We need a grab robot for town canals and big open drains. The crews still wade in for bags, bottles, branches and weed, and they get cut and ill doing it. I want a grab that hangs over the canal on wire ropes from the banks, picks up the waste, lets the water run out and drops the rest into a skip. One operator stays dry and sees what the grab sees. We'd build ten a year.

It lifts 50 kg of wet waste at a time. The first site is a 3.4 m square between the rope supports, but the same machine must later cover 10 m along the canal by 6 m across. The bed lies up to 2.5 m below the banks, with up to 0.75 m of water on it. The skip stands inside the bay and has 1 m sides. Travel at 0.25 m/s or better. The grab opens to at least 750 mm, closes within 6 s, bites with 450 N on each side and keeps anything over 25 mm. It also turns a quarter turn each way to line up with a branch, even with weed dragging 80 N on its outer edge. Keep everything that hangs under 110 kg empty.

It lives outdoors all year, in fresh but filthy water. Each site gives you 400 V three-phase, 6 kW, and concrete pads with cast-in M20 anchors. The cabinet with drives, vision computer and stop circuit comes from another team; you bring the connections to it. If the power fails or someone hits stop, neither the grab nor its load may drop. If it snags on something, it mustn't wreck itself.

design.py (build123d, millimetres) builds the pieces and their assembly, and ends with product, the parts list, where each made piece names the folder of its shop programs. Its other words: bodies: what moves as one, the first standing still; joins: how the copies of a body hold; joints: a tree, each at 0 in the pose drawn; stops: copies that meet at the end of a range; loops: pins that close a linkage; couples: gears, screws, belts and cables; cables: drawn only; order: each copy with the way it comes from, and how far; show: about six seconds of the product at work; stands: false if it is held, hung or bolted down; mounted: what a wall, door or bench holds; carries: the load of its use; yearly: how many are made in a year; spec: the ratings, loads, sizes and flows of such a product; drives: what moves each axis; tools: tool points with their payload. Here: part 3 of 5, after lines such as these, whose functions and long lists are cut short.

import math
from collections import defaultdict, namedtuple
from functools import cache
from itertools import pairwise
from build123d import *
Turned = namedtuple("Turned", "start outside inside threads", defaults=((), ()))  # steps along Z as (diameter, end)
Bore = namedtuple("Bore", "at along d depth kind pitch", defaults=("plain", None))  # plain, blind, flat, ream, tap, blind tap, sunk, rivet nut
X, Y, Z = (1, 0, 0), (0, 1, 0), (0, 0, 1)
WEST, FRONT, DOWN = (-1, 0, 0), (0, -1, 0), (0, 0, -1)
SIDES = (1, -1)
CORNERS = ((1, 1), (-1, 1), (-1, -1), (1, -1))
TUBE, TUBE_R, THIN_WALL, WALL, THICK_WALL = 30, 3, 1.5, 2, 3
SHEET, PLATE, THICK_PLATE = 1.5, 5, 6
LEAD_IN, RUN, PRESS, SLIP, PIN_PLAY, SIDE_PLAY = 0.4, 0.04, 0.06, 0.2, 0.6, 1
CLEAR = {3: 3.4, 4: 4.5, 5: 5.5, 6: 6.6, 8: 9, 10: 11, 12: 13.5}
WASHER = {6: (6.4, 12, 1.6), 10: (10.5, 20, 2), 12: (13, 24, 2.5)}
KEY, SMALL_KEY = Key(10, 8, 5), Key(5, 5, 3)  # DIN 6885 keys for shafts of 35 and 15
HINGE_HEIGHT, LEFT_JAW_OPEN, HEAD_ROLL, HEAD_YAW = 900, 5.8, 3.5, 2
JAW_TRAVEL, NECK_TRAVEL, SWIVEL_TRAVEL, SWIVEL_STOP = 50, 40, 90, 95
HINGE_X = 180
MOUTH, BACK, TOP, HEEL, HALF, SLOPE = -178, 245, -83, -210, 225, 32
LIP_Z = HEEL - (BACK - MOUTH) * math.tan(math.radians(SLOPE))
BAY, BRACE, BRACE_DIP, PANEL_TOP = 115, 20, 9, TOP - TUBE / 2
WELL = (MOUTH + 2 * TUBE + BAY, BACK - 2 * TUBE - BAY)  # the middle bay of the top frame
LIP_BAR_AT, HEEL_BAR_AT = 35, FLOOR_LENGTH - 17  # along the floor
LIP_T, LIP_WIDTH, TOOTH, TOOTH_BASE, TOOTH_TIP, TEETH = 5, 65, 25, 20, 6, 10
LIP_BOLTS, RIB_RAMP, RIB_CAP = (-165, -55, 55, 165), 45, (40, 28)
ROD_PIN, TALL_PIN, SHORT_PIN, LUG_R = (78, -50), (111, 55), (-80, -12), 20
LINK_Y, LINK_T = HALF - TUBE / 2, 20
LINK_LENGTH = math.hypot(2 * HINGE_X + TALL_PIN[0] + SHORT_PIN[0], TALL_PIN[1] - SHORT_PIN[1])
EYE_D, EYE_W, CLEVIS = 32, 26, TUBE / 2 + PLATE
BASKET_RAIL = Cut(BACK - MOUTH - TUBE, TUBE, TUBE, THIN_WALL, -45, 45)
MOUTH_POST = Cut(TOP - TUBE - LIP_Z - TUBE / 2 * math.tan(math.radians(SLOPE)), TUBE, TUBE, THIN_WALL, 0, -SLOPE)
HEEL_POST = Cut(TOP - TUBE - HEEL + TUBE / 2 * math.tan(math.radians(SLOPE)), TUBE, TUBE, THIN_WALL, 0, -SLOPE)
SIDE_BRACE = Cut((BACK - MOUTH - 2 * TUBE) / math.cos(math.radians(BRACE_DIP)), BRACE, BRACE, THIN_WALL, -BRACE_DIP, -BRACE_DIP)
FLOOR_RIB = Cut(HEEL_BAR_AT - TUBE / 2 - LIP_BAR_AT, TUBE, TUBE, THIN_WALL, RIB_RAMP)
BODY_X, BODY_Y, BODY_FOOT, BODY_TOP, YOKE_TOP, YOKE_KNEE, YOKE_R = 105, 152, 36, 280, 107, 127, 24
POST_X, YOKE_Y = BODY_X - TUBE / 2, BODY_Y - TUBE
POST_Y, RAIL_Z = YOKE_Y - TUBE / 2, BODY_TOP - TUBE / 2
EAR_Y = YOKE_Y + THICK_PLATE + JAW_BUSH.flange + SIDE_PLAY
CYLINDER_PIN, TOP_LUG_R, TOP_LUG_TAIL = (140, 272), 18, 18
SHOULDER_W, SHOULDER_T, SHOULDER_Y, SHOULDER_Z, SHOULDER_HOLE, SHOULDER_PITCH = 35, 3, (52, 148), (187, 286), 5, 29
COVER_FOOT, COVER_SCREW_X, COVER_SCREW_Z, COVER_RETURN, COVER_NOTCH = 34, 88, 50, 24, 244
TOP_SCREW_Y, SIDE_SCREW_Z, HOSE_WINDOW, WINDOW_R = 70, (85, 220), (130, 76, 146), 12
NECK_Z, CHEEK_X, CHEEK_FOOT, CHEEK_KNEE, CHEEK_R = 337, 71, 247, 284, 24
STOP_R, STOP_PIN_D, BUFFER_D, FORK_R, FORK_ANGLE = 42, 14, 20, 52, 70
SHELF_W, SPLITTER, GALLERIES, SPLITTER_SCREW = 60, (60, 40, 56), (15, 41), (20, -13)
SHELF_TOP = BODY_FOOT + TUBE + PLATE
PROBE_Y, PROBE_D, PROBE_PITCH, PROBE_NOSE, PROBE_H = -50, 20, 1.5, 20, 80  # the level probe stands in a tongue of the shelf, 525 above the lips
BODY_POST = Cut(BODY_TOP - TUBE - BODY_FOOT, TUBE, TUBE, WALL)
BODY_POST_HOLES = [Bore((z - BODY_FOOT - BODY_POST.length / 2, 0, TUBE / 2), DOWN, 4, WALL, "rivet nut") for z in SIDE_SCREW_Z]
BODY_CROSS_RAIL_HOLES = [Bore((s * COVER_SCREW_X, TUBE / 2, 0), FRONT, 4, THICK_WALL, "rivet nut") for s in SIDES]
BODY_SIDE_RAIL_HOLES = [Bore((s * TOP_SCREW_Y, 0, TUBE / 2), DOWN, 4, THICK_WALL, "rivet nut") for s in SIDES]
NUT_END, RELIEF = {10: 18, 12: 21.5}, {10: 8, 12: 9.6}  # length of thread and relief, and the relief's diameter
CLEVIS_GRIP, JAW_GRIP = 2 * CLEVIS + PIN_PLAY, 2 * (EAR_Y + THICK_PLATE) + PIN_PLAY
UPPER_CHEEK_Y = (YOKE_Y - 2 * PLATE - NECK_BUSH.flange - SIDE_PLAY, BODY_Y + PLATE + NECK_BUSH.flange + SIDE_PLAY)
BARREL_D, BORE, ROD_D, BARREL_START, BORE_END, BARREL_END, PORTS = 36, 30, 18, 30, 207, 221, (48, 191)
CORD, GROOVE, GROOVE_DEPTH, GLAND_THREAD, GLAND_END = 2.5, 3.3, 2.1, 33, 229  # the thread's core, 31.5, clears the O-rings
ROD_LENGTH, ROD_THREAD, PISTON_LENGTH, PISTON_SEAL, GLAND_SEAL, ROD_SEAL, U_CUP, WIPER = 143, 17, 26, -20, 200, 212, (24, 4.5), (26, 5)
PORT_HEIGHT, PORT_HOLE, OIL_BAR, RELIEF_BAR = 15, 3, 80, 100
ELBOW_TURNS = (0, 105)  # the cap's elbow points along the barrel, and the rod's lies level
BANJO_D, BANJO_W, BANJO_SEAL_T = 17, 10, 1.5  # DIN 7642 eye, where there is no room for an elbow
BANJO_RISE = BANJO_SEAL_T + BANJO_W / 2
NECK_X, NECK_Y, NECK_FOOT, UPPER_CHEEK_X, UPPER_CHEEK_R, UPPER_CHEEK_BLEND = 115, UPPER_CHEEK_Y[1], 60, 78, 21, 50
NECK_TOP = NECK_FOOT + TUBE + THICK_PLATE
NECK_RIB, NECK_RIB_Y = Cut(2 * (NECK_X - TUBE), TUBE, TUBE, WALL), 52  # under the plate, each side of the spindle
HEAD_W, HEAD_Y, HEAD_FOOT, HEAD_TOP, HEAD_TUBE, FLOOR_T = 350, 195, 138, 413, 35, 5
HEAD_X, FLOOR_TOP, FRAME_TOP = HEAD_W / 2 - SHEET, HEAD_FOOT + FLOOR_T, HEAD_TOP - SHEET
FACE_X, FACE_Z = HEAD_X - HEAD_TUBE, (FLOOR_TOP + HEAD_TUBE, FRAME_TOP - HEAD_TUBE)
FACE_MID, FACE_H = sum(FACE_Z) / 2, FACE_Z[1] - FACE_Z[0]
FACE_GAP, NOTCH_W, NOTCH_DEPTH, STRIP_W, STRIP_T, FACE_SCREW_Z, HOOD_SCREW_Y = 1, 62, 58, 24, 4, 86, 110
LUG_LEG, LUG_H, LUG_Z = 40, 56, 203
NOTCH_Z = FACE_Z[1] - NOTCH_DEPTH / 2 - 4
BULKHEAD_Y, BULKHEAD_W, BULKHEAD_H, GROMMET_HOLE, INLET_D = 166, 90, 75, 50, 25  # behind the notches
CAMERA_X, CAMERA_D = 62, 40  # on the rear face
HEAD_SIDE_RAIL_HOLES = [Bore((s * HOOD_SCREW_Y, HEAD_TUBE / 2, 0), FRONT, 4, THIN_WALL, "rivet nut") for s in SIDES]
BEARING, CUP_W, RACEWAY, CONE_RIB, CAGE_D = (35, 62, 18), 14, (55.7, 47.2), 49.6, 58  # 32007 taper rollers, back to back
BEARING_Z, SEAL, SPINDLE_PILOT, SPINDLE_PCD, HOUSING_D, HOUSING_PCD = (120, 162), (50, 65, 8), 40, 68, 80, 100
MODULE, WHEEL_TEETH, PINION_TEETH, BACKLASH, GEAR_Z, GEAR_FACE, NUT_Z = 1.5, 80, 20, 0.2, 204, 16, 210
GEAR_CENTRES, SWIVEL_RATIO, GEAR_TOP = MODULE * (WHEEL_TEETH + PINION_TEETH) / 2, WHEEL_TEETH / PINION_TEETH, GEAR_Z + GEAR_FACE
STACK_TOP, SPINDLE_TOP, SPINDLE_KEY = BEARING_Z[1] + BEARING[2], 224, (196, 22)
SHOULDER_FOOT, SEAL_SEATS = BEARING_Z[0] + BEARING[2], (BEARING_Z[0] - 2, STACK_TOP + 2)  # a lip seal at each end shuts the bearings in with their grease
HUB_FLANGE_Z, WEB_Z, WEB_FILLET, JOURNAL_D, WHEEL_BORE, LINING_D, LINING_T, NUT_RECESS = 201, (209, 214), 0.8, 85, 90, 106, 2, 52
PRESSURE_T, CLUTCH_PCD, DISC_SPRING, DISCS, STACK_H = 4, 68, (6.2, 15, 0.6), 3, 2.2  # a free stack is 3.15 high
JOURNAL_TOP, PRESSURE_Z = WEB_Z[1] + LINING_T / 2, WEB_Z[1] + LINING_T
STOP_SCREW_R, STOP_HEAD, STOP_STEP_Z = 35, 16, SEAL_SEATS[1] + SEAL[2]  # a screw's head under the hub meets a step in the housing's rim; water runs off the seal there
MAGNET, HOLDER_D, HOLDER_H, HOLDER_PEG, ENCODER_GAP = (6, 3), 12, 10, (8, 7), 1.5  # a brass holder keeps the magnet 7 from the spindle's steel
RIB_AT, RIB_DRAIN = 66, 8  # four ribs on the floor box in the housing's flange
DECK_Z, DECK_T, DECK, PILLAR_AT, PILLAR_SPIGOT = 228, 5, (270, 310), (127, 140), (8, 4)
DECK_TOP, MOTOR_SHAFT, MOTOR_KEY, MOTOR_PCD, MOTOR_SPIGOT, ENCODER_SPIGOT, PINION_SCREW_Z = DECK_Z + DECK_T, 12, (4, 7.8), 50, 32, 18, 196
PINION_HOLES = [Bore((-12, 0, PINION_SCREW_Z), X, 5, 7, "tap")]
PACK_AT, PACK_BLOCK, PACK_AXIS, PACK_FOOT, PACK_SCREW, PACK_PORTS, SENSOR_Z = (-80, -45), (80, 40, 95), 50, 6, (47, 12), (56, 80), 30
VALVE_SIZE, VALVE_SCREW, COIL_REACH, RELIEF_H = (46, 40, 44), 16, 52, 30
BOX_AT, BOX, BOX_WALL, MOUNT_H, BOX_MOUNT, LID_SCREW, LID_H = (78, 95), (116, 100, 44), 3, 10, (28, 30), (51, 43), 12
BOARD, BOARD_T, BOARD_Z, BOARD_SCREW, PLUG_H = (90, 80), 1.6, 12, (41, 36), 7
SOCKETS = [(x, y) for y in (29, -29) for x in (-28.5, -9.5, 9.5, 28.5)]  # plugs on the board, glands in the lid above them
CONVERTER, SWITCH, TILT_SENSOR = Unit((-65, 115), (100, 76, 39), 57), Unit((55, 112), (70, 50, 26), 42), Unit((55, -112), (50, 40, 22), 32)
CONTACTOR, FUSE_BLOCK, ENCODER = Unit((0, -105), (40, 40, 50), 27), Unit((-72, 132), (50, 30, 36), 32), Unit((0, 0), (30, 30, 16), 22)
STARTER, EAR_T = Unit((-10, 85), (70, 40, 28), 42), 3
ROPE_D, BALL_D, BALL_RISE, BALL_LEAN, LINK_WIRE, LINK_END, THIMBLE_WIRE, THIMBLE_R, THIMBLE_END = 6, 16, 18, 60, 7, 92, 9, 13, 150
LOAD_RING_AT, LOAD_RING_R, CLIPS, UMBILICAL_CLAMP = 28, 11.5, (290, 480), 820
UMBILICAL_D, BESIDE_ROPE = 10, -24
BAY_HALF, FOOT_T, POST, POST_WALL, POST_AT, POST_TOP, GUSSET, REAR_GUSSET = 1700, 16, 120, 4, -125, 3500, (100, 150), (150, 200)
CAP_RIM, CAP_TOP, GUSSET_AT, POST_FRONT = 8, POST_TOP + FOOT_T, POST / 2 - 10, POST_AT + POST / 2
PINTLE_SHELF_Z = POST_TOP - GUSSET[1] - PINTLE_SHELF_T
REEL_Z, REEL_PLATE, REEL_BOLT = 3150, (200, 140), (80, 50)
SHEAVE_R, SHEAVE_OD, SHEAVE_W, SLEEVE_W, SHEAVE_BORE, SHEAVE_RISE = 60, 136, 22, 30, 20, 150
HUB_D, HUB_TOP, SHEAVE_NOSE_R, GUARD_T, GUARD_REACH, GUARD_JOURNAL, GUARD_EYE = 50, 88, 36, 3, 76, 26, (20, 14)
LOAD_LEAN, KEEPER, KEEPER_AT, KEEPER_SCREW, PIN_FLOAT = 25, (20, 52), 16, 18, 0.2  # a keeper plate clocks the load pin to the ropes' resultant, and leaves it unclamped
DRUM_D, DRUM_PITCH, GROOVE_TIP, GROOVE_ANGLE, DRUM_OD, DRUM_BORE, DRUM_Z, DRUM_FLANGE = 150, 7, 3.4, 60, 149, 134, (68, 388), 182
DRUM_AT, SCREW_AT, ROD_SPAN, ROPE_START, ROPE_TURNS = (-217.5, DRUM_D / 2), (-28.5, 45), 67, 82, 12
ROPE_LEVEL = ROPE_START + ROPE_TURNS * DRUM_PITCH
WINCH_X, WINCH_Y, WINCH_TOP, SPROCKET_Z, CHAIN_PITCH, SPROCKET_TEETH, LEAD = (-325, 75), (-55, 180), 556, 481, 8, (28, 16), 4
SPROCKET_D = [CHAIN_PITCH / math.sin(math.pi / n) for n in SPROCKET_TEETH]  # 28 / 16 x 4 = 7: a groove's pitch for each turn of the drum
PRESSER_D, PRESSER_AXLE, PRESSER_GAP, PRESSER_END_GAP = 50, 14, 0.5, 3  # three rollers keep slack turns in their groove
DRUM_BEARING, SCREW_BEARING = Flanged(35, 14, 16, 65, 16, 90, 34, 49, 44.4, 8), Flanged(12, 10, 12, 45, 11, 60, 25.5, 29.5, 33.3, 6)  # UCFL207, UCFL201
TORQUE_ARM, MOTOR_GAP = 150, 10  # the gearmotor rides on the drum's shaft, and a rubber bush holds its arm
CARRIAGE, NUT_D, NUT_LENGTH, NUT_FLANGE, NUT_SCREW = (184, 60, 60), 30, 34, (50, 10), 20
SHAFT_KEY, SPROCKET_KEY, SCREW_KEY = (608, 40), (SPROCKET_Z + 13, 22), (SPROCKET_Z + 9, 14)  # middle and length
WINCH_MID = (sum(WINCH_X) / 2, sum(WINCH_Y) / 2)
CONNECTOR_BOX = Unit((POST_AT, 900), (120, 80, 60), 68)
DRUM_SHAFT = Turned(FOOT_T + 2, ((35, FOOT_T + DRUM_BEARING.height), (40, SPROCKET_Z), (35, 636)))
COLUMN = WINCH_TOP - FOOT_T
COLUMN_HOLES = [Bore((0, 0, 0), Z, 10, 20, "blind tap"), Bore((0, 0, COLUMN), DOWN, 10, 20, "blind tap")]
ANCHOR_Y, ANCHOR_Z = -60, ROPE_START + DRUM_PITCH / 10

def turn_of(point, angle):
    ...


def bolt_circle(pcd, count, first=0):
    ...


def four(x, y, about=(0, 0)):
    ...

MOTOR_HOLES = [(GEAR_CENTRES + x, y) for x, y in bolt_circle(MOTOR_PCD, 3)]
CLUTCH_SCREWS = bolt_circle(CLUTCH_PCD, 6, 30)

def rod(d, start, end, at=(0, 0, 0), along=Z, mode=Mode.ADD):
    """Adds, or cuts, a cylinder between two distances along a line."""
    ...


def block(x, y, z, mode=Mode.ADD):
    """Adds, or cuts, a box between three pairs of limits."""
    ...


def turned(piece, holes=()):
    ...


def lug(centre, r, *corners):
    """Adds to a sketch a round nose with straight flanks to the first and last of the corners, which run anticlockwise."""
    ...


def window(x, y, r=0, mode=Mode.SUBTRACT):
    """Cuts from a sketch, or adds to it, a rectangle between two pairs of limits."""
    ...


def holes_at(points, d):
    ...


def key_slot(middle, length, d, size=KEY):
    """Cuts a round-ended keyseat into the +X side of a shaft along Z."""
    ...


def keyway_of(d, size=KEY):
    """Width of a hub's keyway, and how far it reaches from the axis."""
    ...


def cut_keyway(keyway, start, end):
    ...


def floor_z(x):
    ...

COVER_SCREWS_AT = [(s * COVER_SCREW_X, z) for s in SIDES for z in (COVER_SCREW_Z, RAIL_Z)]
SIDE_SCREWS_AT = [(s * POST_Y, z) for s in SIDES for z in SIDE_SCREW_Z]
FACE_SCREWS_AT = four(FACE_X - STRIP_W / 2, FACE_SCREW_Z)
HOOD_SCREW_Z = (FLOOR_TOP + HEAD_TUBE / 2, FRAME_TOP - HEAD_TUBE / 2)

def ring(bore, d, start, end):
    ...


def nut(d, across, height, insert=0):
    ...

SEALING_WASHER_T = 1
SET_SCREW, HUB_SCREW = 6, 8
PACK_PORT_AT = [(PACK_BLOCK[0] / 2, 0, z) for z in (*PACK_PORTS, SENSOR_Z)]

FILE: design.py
def make_quick_link():
    r = 12
    a, b = LOAD_RING_AT + LOAD_RING_R - LINK_WIRE - 0.1 + r, LINK_END - r
    with BuildPart() as part:
        with BuildLine(Plane.XZ) as oval:
            Line((a, r), (b, r))
            ThreePointArc((b, r), (b + r, 0), (b, -r))
            Line((b, -r), (a, -r))
            ThreePointArc((a, -r), (a - r, 0), (a, r))
        with BuildSketch(Plane((a, 0, r), z_dir=X)):
            Circle(LINK_WIRE / 2)
        sweep(path=oval.wire())
        with BuildSketch(Plane(((a + b) / 2, 0, r), z_dir=X)):
            RegularPolygon(6, 6, major_radius=False)  # the screw sleeve
        extrude(amount=12, both=True)
    return part.part


TAIL_END, ROPE_EYE_END, ROPE_TAIL = CLIPS[-1] + 45, UMBILICAL_CLAMP + 25, ROPE_D - 0.3


def make_rope_eye():
    """The rope's end: a bight round a thimble, and the tail laid back on the rope."""
    bow = LINK_END - (LINK_WIRE + THIMBLE_WIRE) / 2 - 0.1
    centre, lean = bow + THIMBLE_R, math.radians(9)
    x, y = centre + THIMBLE_R * math.sin(lean), THIMBLE_R * math.cos(lean)
    tip = y - (THIMBLE_END - x) * math.tan(lean)
    with BuildPart() as part:
        with BuildLine() as drop:
            Line((THIMBLE_END, tip), (x, y))
            ThreePointArc((x, y), (bow, 0), (x, -y))
            Line((x, -y), (THIMBLE_END, -tip))
        with BuildSketch(Plane((THIMBLE_END, tip, 0), z_dir=(x - THIMBLE_END, y - tip, 0))):
            Circle(THIMBLE_WIRE / 2)
        sweep(path=drop.wire())
        with Locations(Plane((THIMBLE_END - 3, 0, 0), z_dir=X)):
            Cone(THIMBLE_WIRE + 1, ROPE_D / 2 - 0.2, 40, align=(Align.CENTER, Align.CENTER, Align.MIN))
        rod(ROPE_D, THIMBLE_END, ROPE_EYE_END, along=X)
        rod(ROPE_D, THIMBLE_END, TAIL_END, (0, 0, ROPE_TAIL), X)
    return part.part


def make_rope_clip():
    """U-bolt, saddle and nuts round the rope (on X) and its tail (above it)."""
    leg = ROPE_D / 2 + 3.05
    with BuildPart() as part:
        with BuildLine(Plane.YZ) as bolt:
            Line((leg, -26), (leg, ROPE_TAIL))
            ThreePointArc((leg, ROPE_TAIL), (0, ROPE_TAIL + leg), (-leg, ROPE_TAIL))
            Line((-leg, ROPE_TAIL), (-leg, -26))
        with BuildSketch(Plane((0, leg, -26))):
            Circle(3)
        sweep(path=bolt.wire())
        block((-9, 9), (-14, 14), (-12, -ROPE_D / 2))
        with BuildSketch(Plane.XY.offset(-12)):
            with Locations(*((0, s * leg) for s in SIDES)):
                RegularPolygon(5, 6, major_radius=False)
        extrude(amount=-5)
    return part.part


def make_umbilical_clamp():
    """Two halves and a screw, round the rope (on X) and the umbilical beside it."""
    with BuildPart() as part:
        with BuildSketch(Plane.YZ):
            window((BESIDE_ROPE - 11, 9), (-10, 10), 4, Mode.ADD)
            holes_at([(0, 0)], ROPE_D)
            holes_at([(BESIDE_ROPE, 0)], UMBILICAL_D)
        extrude(amount=15, both=True)
        rod(10, -14, 14, (0, BESIDE_ROPE / 2 + 1, 0))
    return part.part


REEL_FLANGE, REEL_NECK, REEL_CASE, REEL_MOUTH, REEL_DIP = 22, (120, 50), (340, 210), 200, 45
REEL_MIDDLE, REEL_WAY = (0, 0, (REEL_NECK[1] + REEL_CASE[1]) / 2), (*turn_of((1, 0), REEL_DIP), 0)


def make_cable_reel():
    """Flange, slip ring housing and the case round drum and spring; the cable leaves through a mouth with four rollers."""
    with BuildPart() as part:
        rod(REEL_CASE[0], REEL_NECK[1], REEL_CASE[1])
        fillet(part.edges().filter_by(GeomType.CIRCLE), 20)
        rod(REEL_NECK[0], 0, REEL_NECK[1])
        with BuildSketch():
            RectangleRounded(REEL_PLATE[0] - 10, REEL_PLATE[1] - 10, 10)
            holes_at(four(*REEL_BOLT), 10)
        extrude(amount=REEL_FLANGE)
        rod(70, 0, REEL_MOUTH, REEL_MIDDLE, REEL_WAY)
        rod(30, REEL_MOUTH - 20, REEL_MOUTH, REEL_MIDDLE, REEL_WAY, Mode.SUBTRACT)
    return part.part


ROPE_STOP = (13, 16)


def make_rope_stop():
    return ring(ROPE_D, ROPE_STOP[0], 0, ROPE_STOP[1])


def make_sheave_wheel():
    with BuildPart() as part:
        rod(SHEAVE_OD, -SHEAVE_W / 2, SHEAVE_W / 2)
        with BuildSketch(Plane.XZ):
            lug((SHEAVE_R + 0.3, 0), ROPE_D / 2 + 0.3, (SHEAVE_OD / 2 + 1, -7), (SHEAVE_OD / 2 + 1, 7))
        revolve(axis=Axis.Z, mode=Mode.SUBTRACT)
        rod(30.1, -SHEAVE_W / 2, SHEAVE_W / 2, mode=Mode.SUBTRACT)
    return part.part


def make_sheave_sleeve():
    return ring(SHEAVE_BORE, 30, -SLEEVE_W / 2, SLEEVE_W / 2)


LOAD_PIN_GRIP, LOAD_PIN_HEAD = HUB_D + 2 * THICK_PLATE, 16


def make_load_pin():
    """It measures along X; the keeper plate lies in its slot."""
    slot = -LOAD_PIN_GRIP - PIN_FLOAT
    with BuildPart() as part:
        rod(32, 0, LOAD_PIN_HEAD)
        rod(SHEAVE_BORE - RUN, slot - 2 * PLATE, 0)
        block((KEEPER_AT - (KEEPER[0] + SLIP) / 2, SHEAVE_BORE), (-SHEAVE_BORE, SHEAVE_BORE), (slot - PLATE - SLIP / 2, slot + SLIP / 2), Mode.SUBTRACT)
    return part.part


def make_pressure_roller():
    return ring(PRESSER_AXLE + 0.1, PRESSER_D, DRUM_Z[0] + PRESSER_END_GAP - FOOT_T, DRUM_Z[1] - PRESSER_END_GAP - FOOT_T)


def make_roller_axle():
    return turned(Turned(0, ((PRESSER_AXLE, COLUMN),)), COLUMN_HOLES)


def oval_housing(bearing):
    """Its bolts lie on Y."""
    with BuildPart() as part:
        with BuildSketch():
            for s in SIDES:
                lug((0, s * bearing.bolt_at), 1.12 * bearing.bolt, *((u * s * 0.45 * bearing.boss, s * 0.2 * bearing.boss) for u in (-1, 1)))
            holes_at([(0, s * bearing.bolt_at) for s in SIDES], bearing.hole)
        extrude(amount=bearing.base)
        rod(bearing.boss, 0, bearing.boss_h)
        rod(bearing.collar + 0.1, 0, bearing.boss_h, mode=Mode.SUBTRACT)
    return part.part


def collar_screw(bore, d, z):
    """A set screw that comes from +Y, from its top to the shaft."""
    return Bore((0, bore / 2 + HUB_SCREW, z), FRONT, d, HUB_SCREW, "tap")


def tap_hub(screw):
    rod(screw.d, 0, 2 * screw.at[1], (0, 0, screw.at[2]), Y, Mode.SUBTRACT)


def insert_screw(bearing):
    return collar_screw(bearing.bore, bearing.set_screw, (bearing.boss_h + bearing.height) / 2)


def insert_ring(bearing):
    with BuildPart() as part:
        add(ring(bearing.bore, bearing.collar, 2, bearing.height))
        tap_hub(insert_screw(bearing))
    return part.part


def make_drum_bearing_housing():
    return oval_housing(DRUM_BEARING)


def make_drum_bearing_insert():
    return insert_ring(DRUM_BEARING)


def make_screw_bearing_housing():
    return oval_housing(SCREW_BEARING)


def make_screw_bearing_insert():
    return insert_ring(SCREW_BEARING)


SPROCKET_BORES, SPROCKET_HUBS, SPROCKET_KEYS, SPROCKET_H, TOOTH_W, ROLLER_D, CHAIN_W = (35, 15), (50, 30), (KEY, SMALL_KEY), 18, 2.8, 5, 8.6
SPROCKET_SCREWS = [collar_screw(bore, 6, SPROCKET_H - 6) for bore in SPROCKET_BORES]
SCREW_SHOULDER = FOOT_T + SCREW_BEARING.height + 2


def make_lead_screw():
    """The rope pulls it up against the upper bearing; the lower shoulder stands clear of its bearing."""
    with BuildPart() as part:
        rod(SCREW_BEARING.bore, FOOT_T + 2, WINCH_TOP - 2)
        rod(SPROCKET_BORES[1], SPROCKET_Z, WINCH_TOP - SCREW_BEARING.height)
        rod(20, SCREW_SHOULDER, SPROCKET_Z)
        key_slot(*SCREW_KEY, SPROCKET_BORES[1], SMALL_KEY)
    return part.part


def make_lead_nut():
    with BuildPart() as part:
        rod(NUT_FLANGE[0], 0, NUT_FLANGE[1])
        rod(NUT_D, -NUT_LENGTH, 0)
        rod(20, -NUT_LENGTH, NUT_FLANGE[1], mode=Mode.SUBTRACT)
        for s in SIDES:
            rod(CLEAR[5], 0, NUT_FLANGE[1], (0, s * NUT_SCREW, 0), mode=Mode.SUBTRACT)
    return part.part


def sprocket(n):
    """Drawn to its root circle, without teeth."""
    with BuildPart() as part:
        rod(SPROCKET_D[n] - ROLLER_D, 0, TOOTH_W)
        rod(SPROCKET_HUBS[n], 0, SPROCKET_H)
        rod(SPROCKET_BORES[n], 0, SPROCKET_H, mode=Mode.SUBTRACT)
        cut_keyway(keyway_of(SPROCKET_BORES[n], SPROCKET_KEYS[n]), 0, SPROCKET_H)
        tap_hub(SPROCKET_SCREWS[n])
    return part.part


def make_drum_sprocket():
    return sprocket(0)


def make_screw_sprocket():
    return sprocket(1)


def make_roller_chain():
    """It opens at its connecting link, and comes off with the shafts in place. Drawn as a band as thick as its rollers."""
    span = math.dist(DRUM_AT, SCREW_AT)
    lean = math.asin((SPROCKET_D[0] - SPROCKET_D[1]) / 2 / span)
    with BuildPart() as part:
        with BuildSketch():
            for way, mode in ((1, Mode.ADD), (-1, Mode.SUBTRACT)):
                radii = [(d + way * ROLLER_D) / 2 for d in SPROCKET_D]
                big, small = ([(x + r * math.sin(lean), s * r * math.cos(lean)) for s in SIDES] for x, r in zip((0, span), radii))
                with BuildLine():
                    ThreePointArc(big[0], (-radii[0], 0), big[1])
                    Line(big[1], small[1])
                    ThreePointArc(small[1], (span + radii[1], 0), small[0])
                    Line(small[0], big[0])
                make_face(mode=mode)
        extrude(amount=CHAIN_W / 2, both=True)
    return part.part


MOTOR_FLANGE, TORQUE_BUSH_D, TORQUE_SLEEVE = 16, 32, 28
OUTPUT_SCREW = collar_screw(DRUM_BEARING.bore, 6, -MOTOR_GAP / 2)
REDUCER_H, SERVO_H, SERVO_PLUGS, SERVO_PLUG_REACH, OUTPUT = 150, 190, (270, 315), 62, (55, 70)


def make_winch_gearmotor():
    """Planetary reducer with a hollow output and a torque arm, and on it the servo (80 square) with brake, encoder and two plugs."""
    with BuildPart() as part:
        with BuildSketch():
            Circle(65)
            lug((TORQUE_ARM, 0), 25, (0, 45), (0, -45))
            holes_at([(TORQUE_ARM, 0)], TORQUE_BUSH_D)
        extrude(amount=MOTOR_FLANGE)
        rod(115, 0, REDUCER_H)
        with BuildSketch(Plane.XY.offset(REDUCER_H)):
            RectangleRounded(80, 80, 10)
        extrude(amount=SERVO_H)
        for z in SERVO_PLUGS:
            rod(22, 0, SERVO_PLUG_REACH, (0, 0, z), X)
        rod(OUTPUT[0] + 0.1, 0, OUTPUT[1] + 0.1, mode=Mode.SUBTRACT)
    return part.part


def make_winch_output():
    start, depth = -MOTOR_GAP - 2, DRUM_SHAFT.outside[-1][1] - WINCH_TOP - FOOT_T - MOTOR_GAP
    with BuildPart() as part:
        rod(OUTPUT[0], start, OUTPUT[1])
        rod(DRUM_BEARING.bore + RUN, start, depth, mode=Mode.SUBTRACT)
        cut_keyway(keyway_of(DRUM_BEARING.bore), start, depth)
        tap_hub(OUTPUT_SCREW)
    return part.part


def make_torque_bush():
    """Rubber between two steel sleeves; the inner one stands on the winch top."""
    with BuildPart() as part:
        rod(22, 0, TORQUE_SLEEVE)
        rod(TORQUE_BUSH_D + PRESS, MOTOR_GAP, MOTOR_GAP + MOTOR_FLANGE)
        rod(CLEAR[12], 0, TORQUE_SLEEVE, mode=Mode.SUBTRACT)
    return part.part


END_SWITCH, END_SWITCH_Y = 45, SCREW_AT[1] + CARRIAGE[1] / 2 + 2


def make_end_switch():
    with BuildPart() as part:
        rod(12, 0, END_SWITCH)
    return part.part


def make_switch_nut():
    return nut(12, 17, 4)


# ======== Where everything goes, and in which order
# Welds are TIG on stainless steel and MIG on the stations. Every thread without a lock nut, and the piston, goes in with medium threadlocker,
# but for the screws and glands of the electronics box: these go in dry, since it cracks polycarbonate.

PLACES, BODIES, JOINS = defaultdict(list), defaultdict(list, ground=[]), []
ORIGIN = (0, 0, 0)


def at(origin=ORIGIN, x=None, y=None, z=None):
    """A place from its origin and one or two of its axes."""
    if z is None:
        z = Vector(x).cross(Vector(y)) if x and y else Z
    if x is None and y is not None:
        x = Vector(y).cross(Vector(z))
    return Location(Plane(origin, x_dir=x, z_dir=z))


def spot(frame, point=ORIGIN):
    return (frame * Pos(Vector(point))).position


def aim(frame, way):
    return (spot(frame, way) - frame.position).normalized()


def numbers(vector):
    return [round(v, 5) for v in vector]


def upright(y, t):
    """Stands a flat piece of thickness t in the XZ plane, from y away from the middle."""
    return at((0, y + t if y > 0 else y, 0), x=X, z=FRONT)


def key_place(seat, d, size=KEY):
    return at((d / 2 - size.seat, 0, seat[0]), x=Z, z=X)


class Bench:
    """Something that is built aside: its frame, the body that it moves with, and its steps. reach: how far a piece travels to get in."""

    def __init__(self, name, body, frame, reach):
        self.name, self.body, self.frame, self.reach, self.steps = name, body, frame, reach, []

    def copy(self, piece, place, body=None):
        PLACES[piece].append(self.frame * place)
        BODIES[body or self.body].append(f"{piece}-{len(PLACES[piece])}")
        return BODIES[body or self.body][-1]

    def step(self, copies, way):
        """way: a direction, a list of moves from the place outward, or how a cord or ring is fitted."""
        if isinstance(way, str):
            how = {"in_place": way}
        elif isinstance(way, list):
            how = {"path": [numbers(spot(self.frame, move) - self.frame.position) for move in way]}
        else:
            how = {"from": numbers(aim(self.frame, way)), "travel": self.reach}
        self.steps.append({"put": copies, **how})

    def put(self, piece, place=Location(), way=None, body=None):
        """One copy. It comes along its own Z, if no way is given."""
        copy = self.copy(piece, place, body)
        self.step([copy], way or aim(place, Z))
        return copy

    def put_all(self, piece, places, way=None):
        copies = [self.copy(piece, place) for place in places]
        self.step(copies, way or aim(places[0], Z))
        return copies

    def put_unit(self, place, way, *parts):
        """The fixed and the moving part of a bought unit, as (piece, body) or (piece, body, place)."""
        copies = [self.copy(piece, own[0] if own else place, body) for piece, body, *own in parts]
        self.step(copies, way)
        return copies

    def screws(self, piece, points, way, moves=None):
        return self.put_all(piece, [at(point, z=way) for point in points], moves)

    def join(self, how, piece, place, way, *others):
        copy = self.put(piece, place, way)
        JOINS.extend([copy, other, how] for other in others)
        return copy

    def weld(self, piece, place, way, *others):
        return self.join("weld", piece, place, way, *others)

    def bush(self, piece, seat, centre, axis, half, away=None):
        """A flanged bush from each side."""
        for way in (Vector(axis), -Vector(axis)):
            self.join("press", piece, at(Vector(centre) + way * half, z=way), away and [way * TUBE, away], seat)

    def hose_end(self, kind, port, moves=None):
        """An elbow or a straight fitting with its swivel nut, on the adaptor in a port."""
        self.put_unit(port, moves or aim(port, Z), (f"Hose {kind}", self.body), (f"{kind.capitalize()} nut", self.body))

    def rivet_nuts(self, tube, holes):
        """A rivet nut in each of a tube's holes."""
        place = self.frame.inverse() * PLACES[tube.rsplit("-", 1)[0]][int(tube.rsplit("-", 1)[1]) - 1]
        for hole in holes:
            self.join("crimp", "Rivet nut", place * at(hole.at, z=-Vector(hole.along)), None, tube)

    def nut(self, d, face, way, moves=None):
        """A washer and a lock nut."""
        kind = "Clevis" if d == 10 else "Pin"
        self.put(f"{kind} washer", at(face, z=way), moves)
        self.put(f"{kind} nut", at(Vector(face) + Vector(way) * WASHER[d][2], z=way), moves)

    def clevis_pin(self, frame, centre, body, *away):
        """Head at the rear, nut in front."""
        self.body, middle = body, spot(self.frame.inverse() * frame, centre)
        self.put("Clevis pin", at(middle + Vector(0, CLEVIS, 0), z=Y), [(0, CLEVIS_GRIP + NUT_END[10] + 2, 0), *away])
        self.nut(10, middle + Vector(0, CLEVIS - CLEVIS_GRIP, 0), FRONT, [(0, -NUT_END[10] - 1, 0), *away])

    def ring(self, along_x, along_y, centre, half_x, half_y):
        """A mitred frame of four tubes; gives those along x and those along y, the plus side first."""
        first = [self.put(along_x, at(Vector(centre) + (0, s * half_y, 0), y=(0, s, 0), z=Z)) for s in SIDES]
        return first, [self.weld(along_y, at(Vector(centre) + (s * half_x, 0, 0), y=(s, 0, 0), z=Z), Z, *first) for s in SIDES]

    def take(self, other, way):
        self.steps.append({"group": other.name, "steps": other.steps})
        self.step([f"@{other.name}"], way)


def right_jaw_angle(left):
    """The links make the right jaw follow the left one."""
    x, z = turn_of(TALL_PIN, left)
    dx, dz, arm = -2 * HINGE_X - x, z, math.hypot(*SHORT_PIN)
    span = math.hypot(dx, dz)
    spread = math.acos((arm ** 2 + span ** 2 - LINK_LENGTH ** 2) / (2 * arm * span))
    return math.degrees(math.atan2(dz, dx) + spread - math.atan2(SHORT_PIN[1], SHORT_PIN[0])) % 360


BODY = Pos(0, 0, HINGE_HEIGHT)
NECK = BODY * Pos(0, 0, NECK_Z) * Rot(0, -HEAD_ROLL, 0)
HEAD = NECK * Rot(0, 0, HEAD_YAW)
SIDE = {"right": BODY, "left": BODY * Rot(0, 0, 180)}
OPEN = {"right": right_jaw_angle(LEFT_JAW_OPEN), "left": LEFT_JAW_OPEN}
WIDE = {"right": right_jaw_angle(JAW_TRAVEL), "left": JAW_TRAVEL}
JAW = {side: SIDE[side] * Pos(HINGE_X, 0, 0) * Rot(0, -OPEN[side], 0) for side in SIDE}
LINK_PIN = {"right": SHORT_PIN, "left": TALL_PIN}


def flat(point, y=0):
    """A point of the side view, at a depth."""
    return Vector(point[0], y, point[1])


def pin_distance(angle):
    x, z = turn_of(ROD_PIN, angle)
    return math.dist((HINGE_X + x, z), CYLINDER_PIN)


def cylinder_frame(side):
    top = spot(SIDE[side], flat(CYLINDER_PIN))
    return at(top, y=aim(SIDE[side], Y), z=spot(JAW[side], flat(ROD_PIN)) - top)


CYLINDER = {side: cylinder_frame(side) for side in SIDE}


def build_basket(side):
    b = Bench(f"{side} basket", f"{side} jaw", JAW[side], 550)
    middle, edge, under = (MOUTH + BACK) / 2, HALF - TUBE / 2, TOP - TUBE
    slope = Pos(MOUTH, 0, LIP_Z) * Rot(0, -SLOPE, 0)
    normal = aim(slope, Z)
    rails, (back_bar, mouth_bar) = b.ring("Basket rail", "Basket end bar", (middle, 0, PANEL_TOP), BASKET_RAIL.length / 2, edge)
    cross = [b.weld("Cross bar", at((x, 0, PANEL_TOP), x=Y), Z, *rails) for x in (WELL[0] - TUBE / 2, WELL[1] + TUBE / 2)]
    b.weld("Bay bar", Pos(MOUTH + TUBE + BAY / 2, 0, PANEL_TOP), Z, mouth_bar, cross[0])
    b.weld("Bay bar", Pos(BACK - TUBE - BAY / 2, 0, PANEL_TOP), Z, back_bar, cross[1])
    well_bar = b.weld("Well bar", Pos(sum(WELL) / 2, 0, PANEL_TOP), Z, *cross)
    floor_rails, heel_posts, sides = [], [], []
    for s, rail in zip(SIDES, rails):
        posts = [b.weld(piece, at((x, s * edge, under - cut.length / 2), x=DOWN, y=X), DOWN, rail, bar)
                 for piece, cut, x, bar in (("Mouth post", MOUTH_POST, MOUTH + TUBE / 2, mouth_bar), ("Heel post", HEEL_POST, BACK - TUBE / 2, back_bar))]
        centre = (middle, s * edge, floor_z(middle) + TUBE / 2 / normal.Z)
        floor_rails.append(b.weld("Floor rail", at(centre, y=normal, z=FRONT), (0, s, 0), *posts))
        dip = math.radians(BRACE_DIP)
        centre = (middle, s * (HALF - BRACE / 2), under - 1 - (SIDE_BRACE.length * math.sin(dip) + BRACE / math.cos(dip)) / 2)
        brace = b.weld("Side brace", at(centre, x=(math.cos(dip), 0, -math.sin(dip)), z=FRONT), (0, s, 0), *posts)
        heel_posts.append(posts[1])
        sides.append((rail, *posts, floor_rails[-1], brace))
    lip_bar = b.weld("Lip bar", slope * Pos(0, 0, -THICK_PLATE), -normal, *floor_rails)
    heel_bar = b.weld("Cross bar", slope * at((HEEL_BAR_AT, 0, TUBE / 2), x=Y), -normal, *heel_posts)
    rib = b.weld("Floor rib", slope * at((LIP_BAR_AT + FLOOR_RIB.length / 2, 0, TUBE / 2), x=X, y=Z), [normal * 10, (-500, 0, 0)], lip_bar, heel_bar)
    b.weld("Rib cap", slope * Pos(LIP_BAR_AT, 0, TUBE / 2) * Rot(0, RIB_RAMP - 90, 0), WEST, rib)
    for s in SIDES:
        b.weld("Basket ear", upright(s * EAR_Y, THICK_PLATE), Z, *cross)
        b.weld("Rod lug", upright(s * (CLEVIS - PLATE), PLATE), Z, well_bar, cross[1])
    outer, inner = ("Tall bracket", "Tall inner bracket") if side == "left" else ("Short bracket", "Short inner bracket")
    for s, rail in zip(SIDES, rails):
        b.weld(outer, upright(s * HALF, PLATE), Z, rail)
        b.weld(inner, upright(s * (LINK_Y - CLEVIS), PLATE), Z, rail)
    for s, frame in zip(SIDES, sides):
        b.weld("Side panel", upright(s * HALF, SHEET), (0, s, 0), *frame)
    b.weld("Floor panel", slope * Pos(0, 0, -SHEET), -normal, *floor_rails, lip_bar, heel_bar, rib)
    b.weld("Heel panel", at((BACK + SHEET, 0, 0), x=Z, y=Y), X, back_bar, *heel_posts)
    b.put("Toothed lip", slope * Pos(0, 0, -THICK_PLATE - LIP_T), -normal)
    b.screws("Lip bolt", [spot(slope, (LIP_BAR_AT, y, 0)) for y in LIP_BOLTS], normal, [normal * 30, (-300, 0, 0)])
    b.screws("Lip nut", [spot(slope, (LIP_BAR_AT, y, -THICK_PLATE - LIP_T)) for y in LIP_BOLTS], -normal)
    return b


def link_ends(y):
    return [spot(JAW[side], flat(LINK_PIN[side])) + Vector(0, y, 0) for side in ("left", "right")]


def build_link(name, y):
    left, right = link_ends(y)
    b = Bench(name, name, at((left + right) / 2, x=right - left, z=Y), 80)
    bar = b.put("Link bar")
    bosses = [b.weld("Eye boss", Pos(s * LINK_LENGTH / 2, 0, 0), (s, 0, 0), bar) for s in SIDES]
    for s, boss in zip(SIDES, bosses):
        b.bush("Eye bush", boss, (s * LINK_LENGTH / 2, 0, 0), Z, EYE_W / 2)
    return b


ELBOWS = [at((0, BARREL_D / 2 + PORT_HEIGHT, z), x=Z, z=Y) * Rot(0, 0, turn) for z, turn in zip(PORTS, ELBOW_TURNS)]
BANJO_PORT, CAP_PORT = (at((SPLITTER[0] / 2, 0, SHELF_TOP + z), x=FRONT, z=X) for z in GALLERIES)  # on each side of the splitter
LOOP_PORTS = [at((0, SPLITTER[1] / 2, SHELF_TOP + z), z=Y) for z in GALLERIES]


def build_cylinder(side):
    frame, length = CYLINDER[side], pin_distance(OPEN[side])
    shoulder = Pos(0, 0, length - EYE_D / 2 - ROD_LENGTH)
    gland = Bench(f"{side} gland", f"{side} barrel", frame, 60)
    seat = gland.put("Rod gland")
    gland.put("Rod seal", Pos(0, 0, ROD_SEAL + 0.5), "opened")
    gland.put("Bore seal", Pos(0, 0, GLAND_SEAL + GROOVE / 2), "opened")
    gland.join("press", "Rod wiper", Pos(0, 0, GLAND_END - WIPER[1]), Z, seat)
    piston = Bench(f"{side} piston", f"{side} rod", frame, 60)
    piston.put("Piston", shoulder)
    piston.put("Bore seal", shoulder * Pos(0, 0, PISTON_SEAL + GROOVE / 2), "opened")
    ram = Bench(f"{side} ram", f"{side} rod", frame, 120)
    boss = ram.weld("Eye boss", at((0, 0, length), z=Y), Z, ram.put("Piston rod", shoulder))
    ram.bush("Eye bush", boss, (0, 0, length), Y, EYE_W / 2)
    ram.take(gland, DOWN)
    ram.take(piston, DOWN)
    b = Bench(f"{side} cylinder", f"{side} barrel", frame, 120)
    barrel = b.put("Barrel")
    for z in PORTS:
        b.weld("Port boss", at((0, BARREL_D / 2, z), x=Z, z=Y), Y, barrel)
    # The barrel is honed now, with its ports on; the cap's weld lies 55 from the piston's way
    boss = b.weld("Eye boss", at(z=Y), DOWN, b.weld("Cylinder cap", Location(), DOWN, barrel))
    b.bush("Eye bush", boss, ORIGIN, Y, EYE_W / 2)
    b.take(ram, Z)
    b.put_all("Port adaptor", ELBOWS)
    return b


def fit_splitter(b):
    """The splitter with its adaptors, the level probe, and the inner ends of the cylinders' hoses."""
    splitter = Bench("splitter", "body", BODY, 80)
    splitter.put("Oil splitter", Pos(0, 0, SHELF_TOP))
    for port in (CAP_PORT, Rot(0, 0, 180) * CAP_PORT, *LOOP_PORTS):
        splitter.put("Port adaptor", port)
    b.take(splitter, Z)
    b.screws("Button screw", [(s * SPLITTER_SCREW[0], SPLITTER_SCREW[1], SHELF_TOP - PLATE) for s in SIDES], DOWN)
    b.put("Level probe", Pos(0, PROBE_Y, SHELF_TOP))
    b.put("Probe nut", at((0, PROBE_Y, SHELF_TOP - PLATE), z=DOWN))
    for turn in (Rot(0, 0, 0), Rot(0, 0, 180)):
        for piece, z in (("Banjo seal", 0), ("Hose banjo", BANJO_RISE), ("Banjo seal", BANJO_SEAL_T + BANJO_W), ("Banjo bolt", 2 * BANJO_RISE)):
            b.put(piece, turn * BANJO_PORT * Pos(0, 0, z))
        b.hose_end("fitting", turn * CAP_PORT)

def fit_body_cover(b, piece, s, moves=None):
    b.put(piece, at((0, s * (BODY_Y + SHEET), 0), y=Z, z=(0, -s, 0)), moves or (0, s, 0))
    for screw, level in (("Cover screw", COVER_SCREW_Z), ("Panel screw", RAIL_Z)):
        b.screws(screw, [(x, s * (BODY_Y + SHEET), z) for x, z in COVER_SCREWS_AT if z == level], (0, s, 0), moves)


def build_grab():
    b = Bench("grab", "body", BODY, 700)
    cross, rails = b.ring("Body cross rail", "Body side rail", (0, 0, RAIL_Z), POST_X, BODY_Y - TUBE / 2)
    posts, feet = {}, []
    for sx, rail in zip(SIDES, rails):
        for sy in SIDES:
            posts[sx, sy] = b.weld("Body post", at((sx * POST_X, sy * POST_Y, BODY_FOOT + BODY_POST.length / 2), x=Z, z=(sx, 0, 0)), DOWN, rail)
        feet.append(b.weld("Body foot rail", at((sx * POST_X, 0, BODY_FOOT + TUBE / 2), x=Y), DOWN, posts[sx, 1], posts[sx, -1]))
        for s in SIDES:
            b.weld("Cylinder lug", Rot(0, 0, 90 - 90 * sx) * upright(s * (CLEVIS - PLATE), PLATE), (sx, 0, 0), rail)
            b.weld("Shoulder", at((sx * (BODY_X + SHOULDER_W / 2), s * SHOULDER_Y[1], SHOULDER_Z[1]), x=(0, s, 0), z=DOWN), (sx, 0, 0), rail)
    b.weld("Splitter shelf", Pos(0, 0, SHELF_TOP - PLATE), X, *feet)
    yokes = [b.weld("Hinge yoke", upright(s * YOKE_Y, THICK_PLATE), (0, s, 0), posts[1, s], posts[-1, s]) for s in SIDES]
    tubes = [b.weld("Hinge tube", at((s * HINGE_X, -YOKE_Y, 0), z=Y), DOWN, *yokes) for s in SIDES]
    seats, neck_bosses = [], []
    for sy, yoke, rail in zip(SIDES, yokes, cross):
        out, pivot = (0, sy, 0), Pos(0, 0, NECK_Z)
        for sx, tube in zip(SIDES, tubes):
            place = at((sx * HINGE_X, sy * (YOKE_Y + THICK_PLATE), 0), z=out)
            seats.append((place, b.weld("Hinge boss", place, out, yoke, tube)))
            b.weld("Cover stud", at((sx * COVER_SCREW_X, sy * (YOKE_Y + THICK_PLATE), COVER_SCREW_Z), z=out), out, yoke)
        cheeks = [b.weld(piece, pivot * upright(sy * y, PLATE), Z, rail) for piece, y in (("Lower cheek", BODY_Y), ("Stop cheek", YOKE_Y - PLATE))]
        neck_bosses.append(b.weld("Neck boss", pivot * at((0, sy * (YOKE_Y - PLATE), 0), z=out), out, *cheeks))
    for tubes, holes in ((posts.values(), BODY_POST_HOLES), (cross, BODY_CROSS_RAIL_HOLES), (rails, BODY_SIDE_RAIL_HOLES)):
        for tube in tubes:
            b.rivet_nuts(tube, holes)
    for place, boss in seats:
        b.join("press", "Jaw bush", place, None, boss)
    for sy, boss in zip(SIDES, neck_bosses):
        b.bush("Neck bush", boss, (0, sy * (BODY_Y - TUBE / 2), NECK_Z), Y, TUBE / 2 + PLATE, (0, 0, 100))
    fit_splitter(b)
    for s in SIDES:
        b.put("Side cover", at((s * BODY_X, 0, 0), y=Z, z=(s, 0, 0)))
        b.put("Window trim", at((s * BODY_X, 0, 0), y=Z, z=(s, 0, 0)))
        b.screws("Panel screw", [(s * (BODY_X + SHEET), y, z) for y, z in SIDE_SCREWS_AT], (s, 0, 0))
    fit_body_cover(b, "Front cover", -1)
    b.put("Top cover", Pos(0, 0, BODY_TOP))
    b.screws("Panel screw", [(x, y, BODY_TOP + SHEET) for x, y in four(POST_X, TOP_SCREW_Y)], Z)
    for s, side in zip(SIDES, SIDE):
        b.take(build_basket(side), DOWN)
        b.body = f"{side} jaw"
        b.put("Jaw pin", at((s * HINGE_X, 0, 0), z=Y))
        for sy in SIDES:
            b.nut(12, (s * HINGE_X, sy * JAW_GRIP / 2, 0), (0, sy, 0))
    for s, side in zip(SIDES, SIDE):
        b.take(build_cylinder(side), -aim(CYLINDER[side], X))
        b.clevis_pin(SIDE[side], flat(CYLINDER_PIN), "body", (s * 400, 0, 0))
        b.clevis_pin(JAW[side], flat(ROD_PIN), f"{side} jaw", (s * 400, 0, 300))
        b.body = f"{side} barrel"
        for port in ELBOWS:
            b.hose_end("elbow", BODY.inverse() * CYLINDER[side] * port, [(0, s * 15, 0), (s * 400, 0, 0)])
    for name, y in LINKS.items():
        b.take(build_link(name, y), Z)
        left, right = link_ends(y)
        b.clevis_pin(Location(), left, "left jaw", (0, 0, 450))
        b.clevis_pin(Location(), right, "right jaw", (-100, 0, -35), (0, 2 * y, 0))
    return b


LINKS = {"front link": -LINK_Y, "rear link": LINK_Y}


def build_neck():
    b = Bench("neck", "neck", NECK, 200)
    cross, rails = b.ring("Neck cross rail", "Neck side rail", (0, 0, NECK_FOOT + TUBE / 2), NECK_X - TUBE / 2, NECK_Y - TUBE / 2)
    ribs = [b.weld("Neck rib", Pos(0, s * NECK_RIB_Y, NECK_FOOT + TUBE / 2), Z, *rails) for s in SIDES]
    plate = b.weld("Neck plate", Pos(0, 0, NECK_TOP - THICK_PLATE), Z, *cross, *rails, *ribs)
    pins = []
    for s, rail in zip(SIDES, cross):
        inner = Bench(f"stop {'rear' if s > 0 else 'front'}", "neck", NECK, 40)
        cheek = inner.put("Upper inner cheek", upright(s * UPPER_CHEEK_Y[0], PLATE))
        pins.append(inner.weld("Stop pin", at((0, s * UPPER_CHEEK_Y[0], STOP_R), z=(0, s, 0)), None, cheek))
        b.take(inner, DOWN)
        JOINS.append([cheek, plate, "weld"])
        b.weld("Upper cheek", upright(s * NECK_Y, PLATE), (0, s, 0), rail)
    for s, pin in zip(SIDES, pins):
        b.join("press", "Neck buffer", at((0, s * (UPPER_CHEEK_Y[0] + PLATE), STOP_R), z=(0, s, 0)), [(0, s * 15, 0), (0, 0, -120)], pin)
    spindle = b.put("Spindle")
    b.screws("Spindle screw", [(x, y, NECK_TOP - THICK_PLATE) for x, y in bolt_circle(SPINDLE_PCD, 4, 45)], DOWN)
    holder = b.join("press", "Magnet holder", Pos(0, 0, SPINDLE_TOP), Z, spindle)
    b.join("glue", "Encoder magnet", Pos(0, 0, SPINDLE_TOP + HOLDER_H - MAGNET[1]), Z, holder)
    return b


def build_housing():
    """A cup goes in from each end, its thick face against the shoulder; the upper one takes the grab's weight."""
    b = Bench("housing", "head", HEAD, 100)
    housing = b.put("Swivel housing")
    rings = (("Bearing outer ring", "head"), ("Bearing inner ring", "neck"))
    b.put_unit(Pos(0, 0, BEARING_Z[0]), DOWN, *rings)
    b.join("press", "Lip seal", Pos(0, 0, SEAL_SEATS[0] - SEAL[2]), DOWN, housing)
    b.put("Inner spacer", body="neck")
    b.put_unit(at((0, 0, STACK_TOP), z=DOWN), Z, *rings)
    return b


PINION_PLACE = Pos(GEAR_CENTRES, 0, 0) * Rot(0, 0, 180 / PINION_TEETH + SWIVEL_RATIO * HEAD_YAW)
MOTOR_PLACE, PACK_PLACE, BOX_PLACE = Pos(GEAR_CENTRES, 0, DECK_TOP), Pos(*PACK_AT, DECK_TOP), Pos(*BOX_AT, DECK_TOP + MOUNT_H)


def screw_down(bench, piece, unit, z, turn=0):
    place = Pos(*unit.at, z) * Rot(0, 0, turn)
    bench.put(piece, place)
    bench.screws("Cover screw", [spot(place, (s * unit.ears, 0, EAR_T)) for s in SIDES], Z)


def screw_pillars(bench, z, way):
    for piece, rise in (("Small washer", 0), ("Button screw", WASHER[6][2])):
        bench.screws(piece, [(x, y, z + way[2] * rise) for x, y in four(*PILLAR_AT)], way)


def build_clutch():
    b = Bench("clutch", "neck", NECK, 40)
    b.put("Clutch hub")
    b.put("Stop screw", at((-STOP_SCREW_R, 0, HUB_FLANGE_Z), z=DOWN))
    b.put("Clutch lining", Pos(0, 0, WEB_Z[0] - LINING_T))
    b.put("Clutch bush", Pos(0, 0, WEB_Z[0]))
    b.put("Gear wheel")
    b.put("Clutch lining", Pos(0, 0, WEB_Z[1]))
    b.put("Pressure plate", Pos(0, 0, PRESSURE_Z))
    for piece, rise in (("Clutch spring", 0), ("Clutch screw", STACK_H)):
        b.screws(piece, [(x, y, PRESSURE_Z + PRESSURE_T + rise) for x, y in CLUTCH_SCREWS], Z)
    return b


def build_deck():
    b = Bench("deck", "head", HEAD, 160)
    deck = b.put("Deck", Pos(0, 0, DECK_Z))
    for x, y in four(*PACK_SCREW, PACK_AT):
        b.join("press", "Clinch nut", at((x, y, DECK_Z), z=DOWN), None, deck)
    b.put_unit(MOTOR_PLACE, Z, ("Swivel motor", "head"), ("Swivel motor shaft", "pinion", PINION_PLACE * Pos(0, 0, DECK_TOP)))
    b.screws("Button screw", [(x, y, DECK_Z) for x, y in MOTOR_HOLES], DOWN)
    b.put("Pinion", PINION_PLACE, DOWN, "pinion")
    b.put("Set screw", PINION_PLACE * at(PINION_HOLES[0].at, z=WEST), body="pinion")
    screw_down(b, "Swivel encoder", ENCODER, DECK_TOP, 90)
    b.put("Power pack", PACK_PLACE)
    b.screws("Button screw", [spot(PACK_PLACE, (x, y, PACK_FOOT)) for x, y in four(*PACK_SCREW)], Z)
    b.put("Port relief", PACK_PLACE * Pos(0, 0, PACK_BLOCK[2]))
    b.put("Jaw valve", PACK_PLACE * Pos(0, 0, PACK_BLOCK[2] + RELIEF_H))
    b.screws("Valve screw", [spot(PACK_PLACE, (s * VALVE_SCREW, 0, PACK_BLOCK[2] + RELIEF_H + VALVE_SIZE[2])) for s in SIDES], Z)
    for piece, ports in (("Pressure sensor", PACK_PORT_AT[2:]), ("Port adaptor", PACK_PORT_AT[:2])):
        b.screws(piece, [spot(PACK_PLACE, port) for port in ports], X, [(15, 0, 0), (0, 0, 160)])
    for port in PACK_PORT_AT[:2]:
        b.hose_end("fitting", PACK_PLACE * at(port, z=X), [(15, 0, 0), (0, 0, 160)])
    screw_down(b, "Pump contactor", CONTACTOR, DECK_TOP)
    screw_down(b, "Pump starter", STARTER, DECK_TOP, 90)
    screw_down(b, "Fuse block", FUSE_BLOCK, DECK_TOP)
    b.screws("Rubber mount", [(x, y, DECK_TOP) for x, y in four(*BOX_MOUNT, BOX_AT)], Z)
    return b


def fit_electronics(head):
    head.put("Electronics box", BOX_PLACE)
    for piece, z in (("Sealing washer", BOX_WALL), ("Cover screw", BOX_WALL + SEALING_WASHER_T)):
        head.screws(piece, [spot(BOX_PLACE, (x, y, z)) for x, y in four(*BOX_MOUNT)], Z)
    head.put("Control board", BOX_PLACE * Pos(0, 0, BOARD_Z))
    head.screws("Board screw", [spot(BOX_PLACE, (x, y, BOARD_Z + BOARD_T)) for x, y in four(*BOARD_SCREW)], Z)
    head.put("Electronics lid", BOX_PLACE * Pos(0, 0, BOX[2]))
    head.screws("Lid screw", [spot(BOX_PLACE, (x, y, BOX[2] + LID_H)) for x, y in four(*LID_SCREW)], Z)
    head.screws("Cable gland", [spot(BOX_PLACE, (x, y, BOX[2] + LID_H)) for x, y in SOCKETS], Z)


Rope = namedtuple("Rope", "station eye swivel guard end length")


def rope_of(corner, shift=ORIGIN):
    """The frames along one rope, with the head moved by shift."""
    sx, sy = corner
    station = at((sx * BAY_HALF, sy * BAY_HALF, 0), y=(-sx, -sy, 0), z=Z)
    eye = Vector(sx * (HEAD_X + PLATE), sy * (HEAD_Y - HEAD_TUBE / 2), LUG_Z)
    ball, top = spot(HEAD, eye + (sx * BALL_RISE, 0, 0)) + shift, spot(station, (0, 0, CAP_TOP))
    swivel = at(top, x=(ball.X - top.X, ball.Y - top.Y, 0))
    to_ball = spot(swivel.inverse(), ball) - (SHEAVE_R, 0, SHEAVE_RISE)
    dip = math.degrees(math.atan2(-to_ball.Z, to_ball.X) + math.asin(SHEAVE_R / to_ball.length))
    guard = swivel * Pos(SHEAVE_R, 0, SHEAVE_RISE) * Rot(0, dip, 0)
    back = aim(guard, WEST)
    lean = aim(HEAD.inverse(), back)
    return Rope(station, at(eye, x=(0, lean.Y, lean.Z), z=(sx, 0, 0)), swivel, guard, at(ball, x=back, z=aim(guard, Z)), math.sqrt(to_ball.length ** 2 - SHEAVE_R ** 2))


ROPES = {k: rope_of(corner) for k, corner in enumerate(CORNERS, 1)}
INLET_PLACE, UMBILICAL_ROPE = at((0, BULKHEAD_Y + SHEET, NOTCH_Z), z=Y), 2


def build_head():
    b = Bench("head", "head", HEAD, 450)
    half = (HEAD_X - HEAD_TUBE / 2, HEAD_Y - HEAD_TUBE / 2)
    floor = b.put("Head floor", Pos(0, 0, HEAD_FOOT))
    lower = b.ring("Head cross rail", "Head side rail", (0, 0, HOOD_SCREW_Z[0]), *half)
    JOINS.extend([rail, floor, "weld"] for rails in lower for rail in rails)
    ribs = [b.weld("Head rib", Pos(0, 0, FLOOR_TOP) * upright(s * RIB_AT, PLATE), Z, floor, *lower[1]) for s in SIDES]
    for s in SIDES:
        b.weld("Head cross rib", Pos(0, 0, FLOOR_TOP) * Rot(0, 0, 90) * upright(s * RIB_AT, PLATE), Z, floor, *ribs)
    posts = {(sx, sy): b.weld("Head post", at((sx * half[0], sy * half[1], FACE_MID), x=Z, z=(sx, 0, 0)), Z, lower[0][sy < 0], lower[1][sx < 0]) for sx, sy in CORNERS}
    upper = b.ring("Head cross rail", "Head side rail", (0, 0, HOOD_SCREW_Z[1]), *half)
    for (sx, sy), post in posts.items():
        JOINS.extend([post, rail, "weld"] for rail in (upper[0][sy < 0], upper[1][sx < 0]))
        b.weld("Post sleeve", at((sx * HEAD_X, sy * half[1], LUG_Z), z=(-sx, 0, 0)), (sx, 0, 0), post)
        b.weld("Rope lug", at((sx * (HEAD_X + PLATE), sy * (HEAD_Y + PLATE), LUG_Z), y=(0, -sy, 0), z=(-sx, 0, 0)), (sx, 0, 0), post)
        b.weld("Face strip", at((sx * (FACE_X - STRIP_W / 2), sy * (HEAD_Y - SHEET - STRIP_T), FACE_MID), y=Z, z=(0, sy, 0)), (0, sy, 0), post)
    b.weld("Hose bulkhead", upright(-BULKHEAD_Y, SHEET), FRONT, upper[0][1])
    b.weld("Inlet bulkhead", upright(BULKHEAD_Y, SHEET), Y, upper[0][0])
    for rail in (*lower[1], *upper[1]):
        b.rivet_nuts(rail, HEAD_SIDE_RAIL_HOLES)
    for (k, rope), (sx, sy) in zip(ROPES.items(), CORNERS):
        b.put_unit(rope.eye, (sx, 0, 0), ("Swivel eye", "head"), ("Swivel link", f"rope end {k}", HEAD.inverse() * rope.end))
        b.nut(12, (sx * FACE_X, sy * half[1], LUG_Z), (-sx, 0, 0), [(-sx * 40, 0, 0), (0, sy * 120, 0)])
    b.take(build_housing(), Z)
    b.screws("Housing screw", [(x, y, HEAD_FOOT) for x, y in bolt_circle(HOUSING_PCD, 6)], DOWN)
    screw_down(b, "Converter", CONVERTER, FLOOR_TOP)
    screw_down(b, "Network switch", SWITCH, FLOOR_TOP)
    screw_down(b, "Tilt sensor", TILT_SENSOR, FLOOR_TOP)
    b.put_all("Deck pillar", [Pos(x, y, FLOOR_TOP) for x, y in four(*PILLAR_AT)])
    screw_pillars(b, HEAD_FOOT, DOWN)
    b.take(build_neck(), DOWN)
    neck = Rot(0, 0, -HEAD_YAW)
    b.put("Spindle key", neck * key_place(SPINDLE_KEY, BEARING[0]), [aim(neck, X) * KEY.seat, (0, 0, 260)], "neck")
    b.join("press", "Lip seal", Pos(0, 0, SEAL_SEATS[1]), Z, "Swivel housing-1")
    b.take(build_clutch(), Z)
    b.put("Lock nut", Pos(0, 0, NUT_Z), body="neck")
    b.take(build_deck(), Z)
    screw_pillars(b, DECK_TOP, Z)
    fit_electronics(b)
    b.put("Inlet socket", INLET_PLACE)
    b.put("Inlet nut", at((0, BULKHEAD_Y, NOTCH_Z), z=FRONT), [(0, -30, 0), (0, 0, 200)])
    b.put("Hose grommet", at((0, -BULKHEAD_Y, NOTCH_Z), z=FRONT))
    rear = Bench("camera panel", "head", HEAD * at((0, HEAD_Y - SHEET, FACE_MID), y=Z, z=Y), 60)
    rear.put("Camera panel")
    rear.put_all("Camera", [Pos(s * CAMERA_X, 0, SHEET) for s in SIDES])
    rear.screws("Camera nut", [(s * CAMERA_X, 0, 0) for s in SIDES], DOWN)
    b.take(rear, Y)
    b.put("Face panel", at((0, SHEET - HEAD_Y, FACE_MID), y=Z, z=FRONT))
    b.put("Hood", at((0, 0, HEAD_TOP), x=X, z=DOWN), Z)
    for s in SIDES:
        b.screws("Cover screw", [(x, s * HEAD_Y, FACE_MID + z) for x, z in FACE_SCREWS_AT], (0, s, 0))
        b.screws("Panel screw", [(s * HEAD_W / 2, sy * HOOD_SCREW_Y, z) for sy in SIDES for z in HOOD_SCREW_Z], (s, 0, 0))
    b.put("Umbilical plug", INLET_PLACE)
    return b


CARRIAGE_Z = ROPE_LEVEL + SHEAVE_R
GUIDE_SHEAVE = at((-SHEAVE_R, 0, CARRIAGE_Z), x=X, z=FRONT)
GEARMOTOR_PLACE = Pos(*DRUM_AT, WINCH_TOP + FOOT_T + MOTOR_GAP)
REEL_PLACE = at((-POST / 2 - THICK_PLATE, POST_AT, REEL_Z), x=Y, z=WEST)
COVER_HALVES = [Pos(*WINCH_MID, 0) * Rot(0, 0, turn) * Pos(-WINCH_MID[0], -WINCH_MID[1], 0) for turn in (0, 180)]
CONNECTOR_PLACE = at((0, POST_AT - POST / 2, CONNECTOR_BOX.at[1]), x=Z, z=FRONT)
ROPE_STOP_X = math.sqrt((DRUM_BORE / 2) ** 2 - (ANCHOR_Y - ROPE_STOP[0] / 2) ** 2)


def build_swivel(k):
    b = Bench(f"swivel {k}", f"swivel {k}", ROPES[k].swivel, 160)
    hub = b.put("Swivel hub")
    for s in SIDES:
        b.weld("Sheave cheek", upright(s * HUB_D / 2, THICK_PLATE), (0, s, 0), hub)
    b.join("press", "Pintle", Location(), DOWN, hub)
    return b


def fit_swivel(station, k):
    """The pintle turns in two flange bearings, and the hub stands on the upper one."""
    places = [at((0, 0, z), y=X, z=way) for z, way in ((CAP_TOP, Z), (PINTLE_SHELF_Z, DOWN))]
    for place in places:
        way = aim(place, Z)
        station.put_unit(place, way, ("Drum bearing housing", "ground"), ("Drum bearing insert", f"swivel {k}"))
        station.screws("Bearing bolt", [spot(place, (0, s * DRUM_BEARING.bolt_at, DRUM_BEARING.base)) for s in SIDES], way, [way * 40, (0, 200, 0)])
    station.take(build_swivel(k), Z)
    for place in places:
        station.put("Collar screw", place * at(insert_screw(DRUM_BEARING).at, z=Y), body=f"swivel {k}")
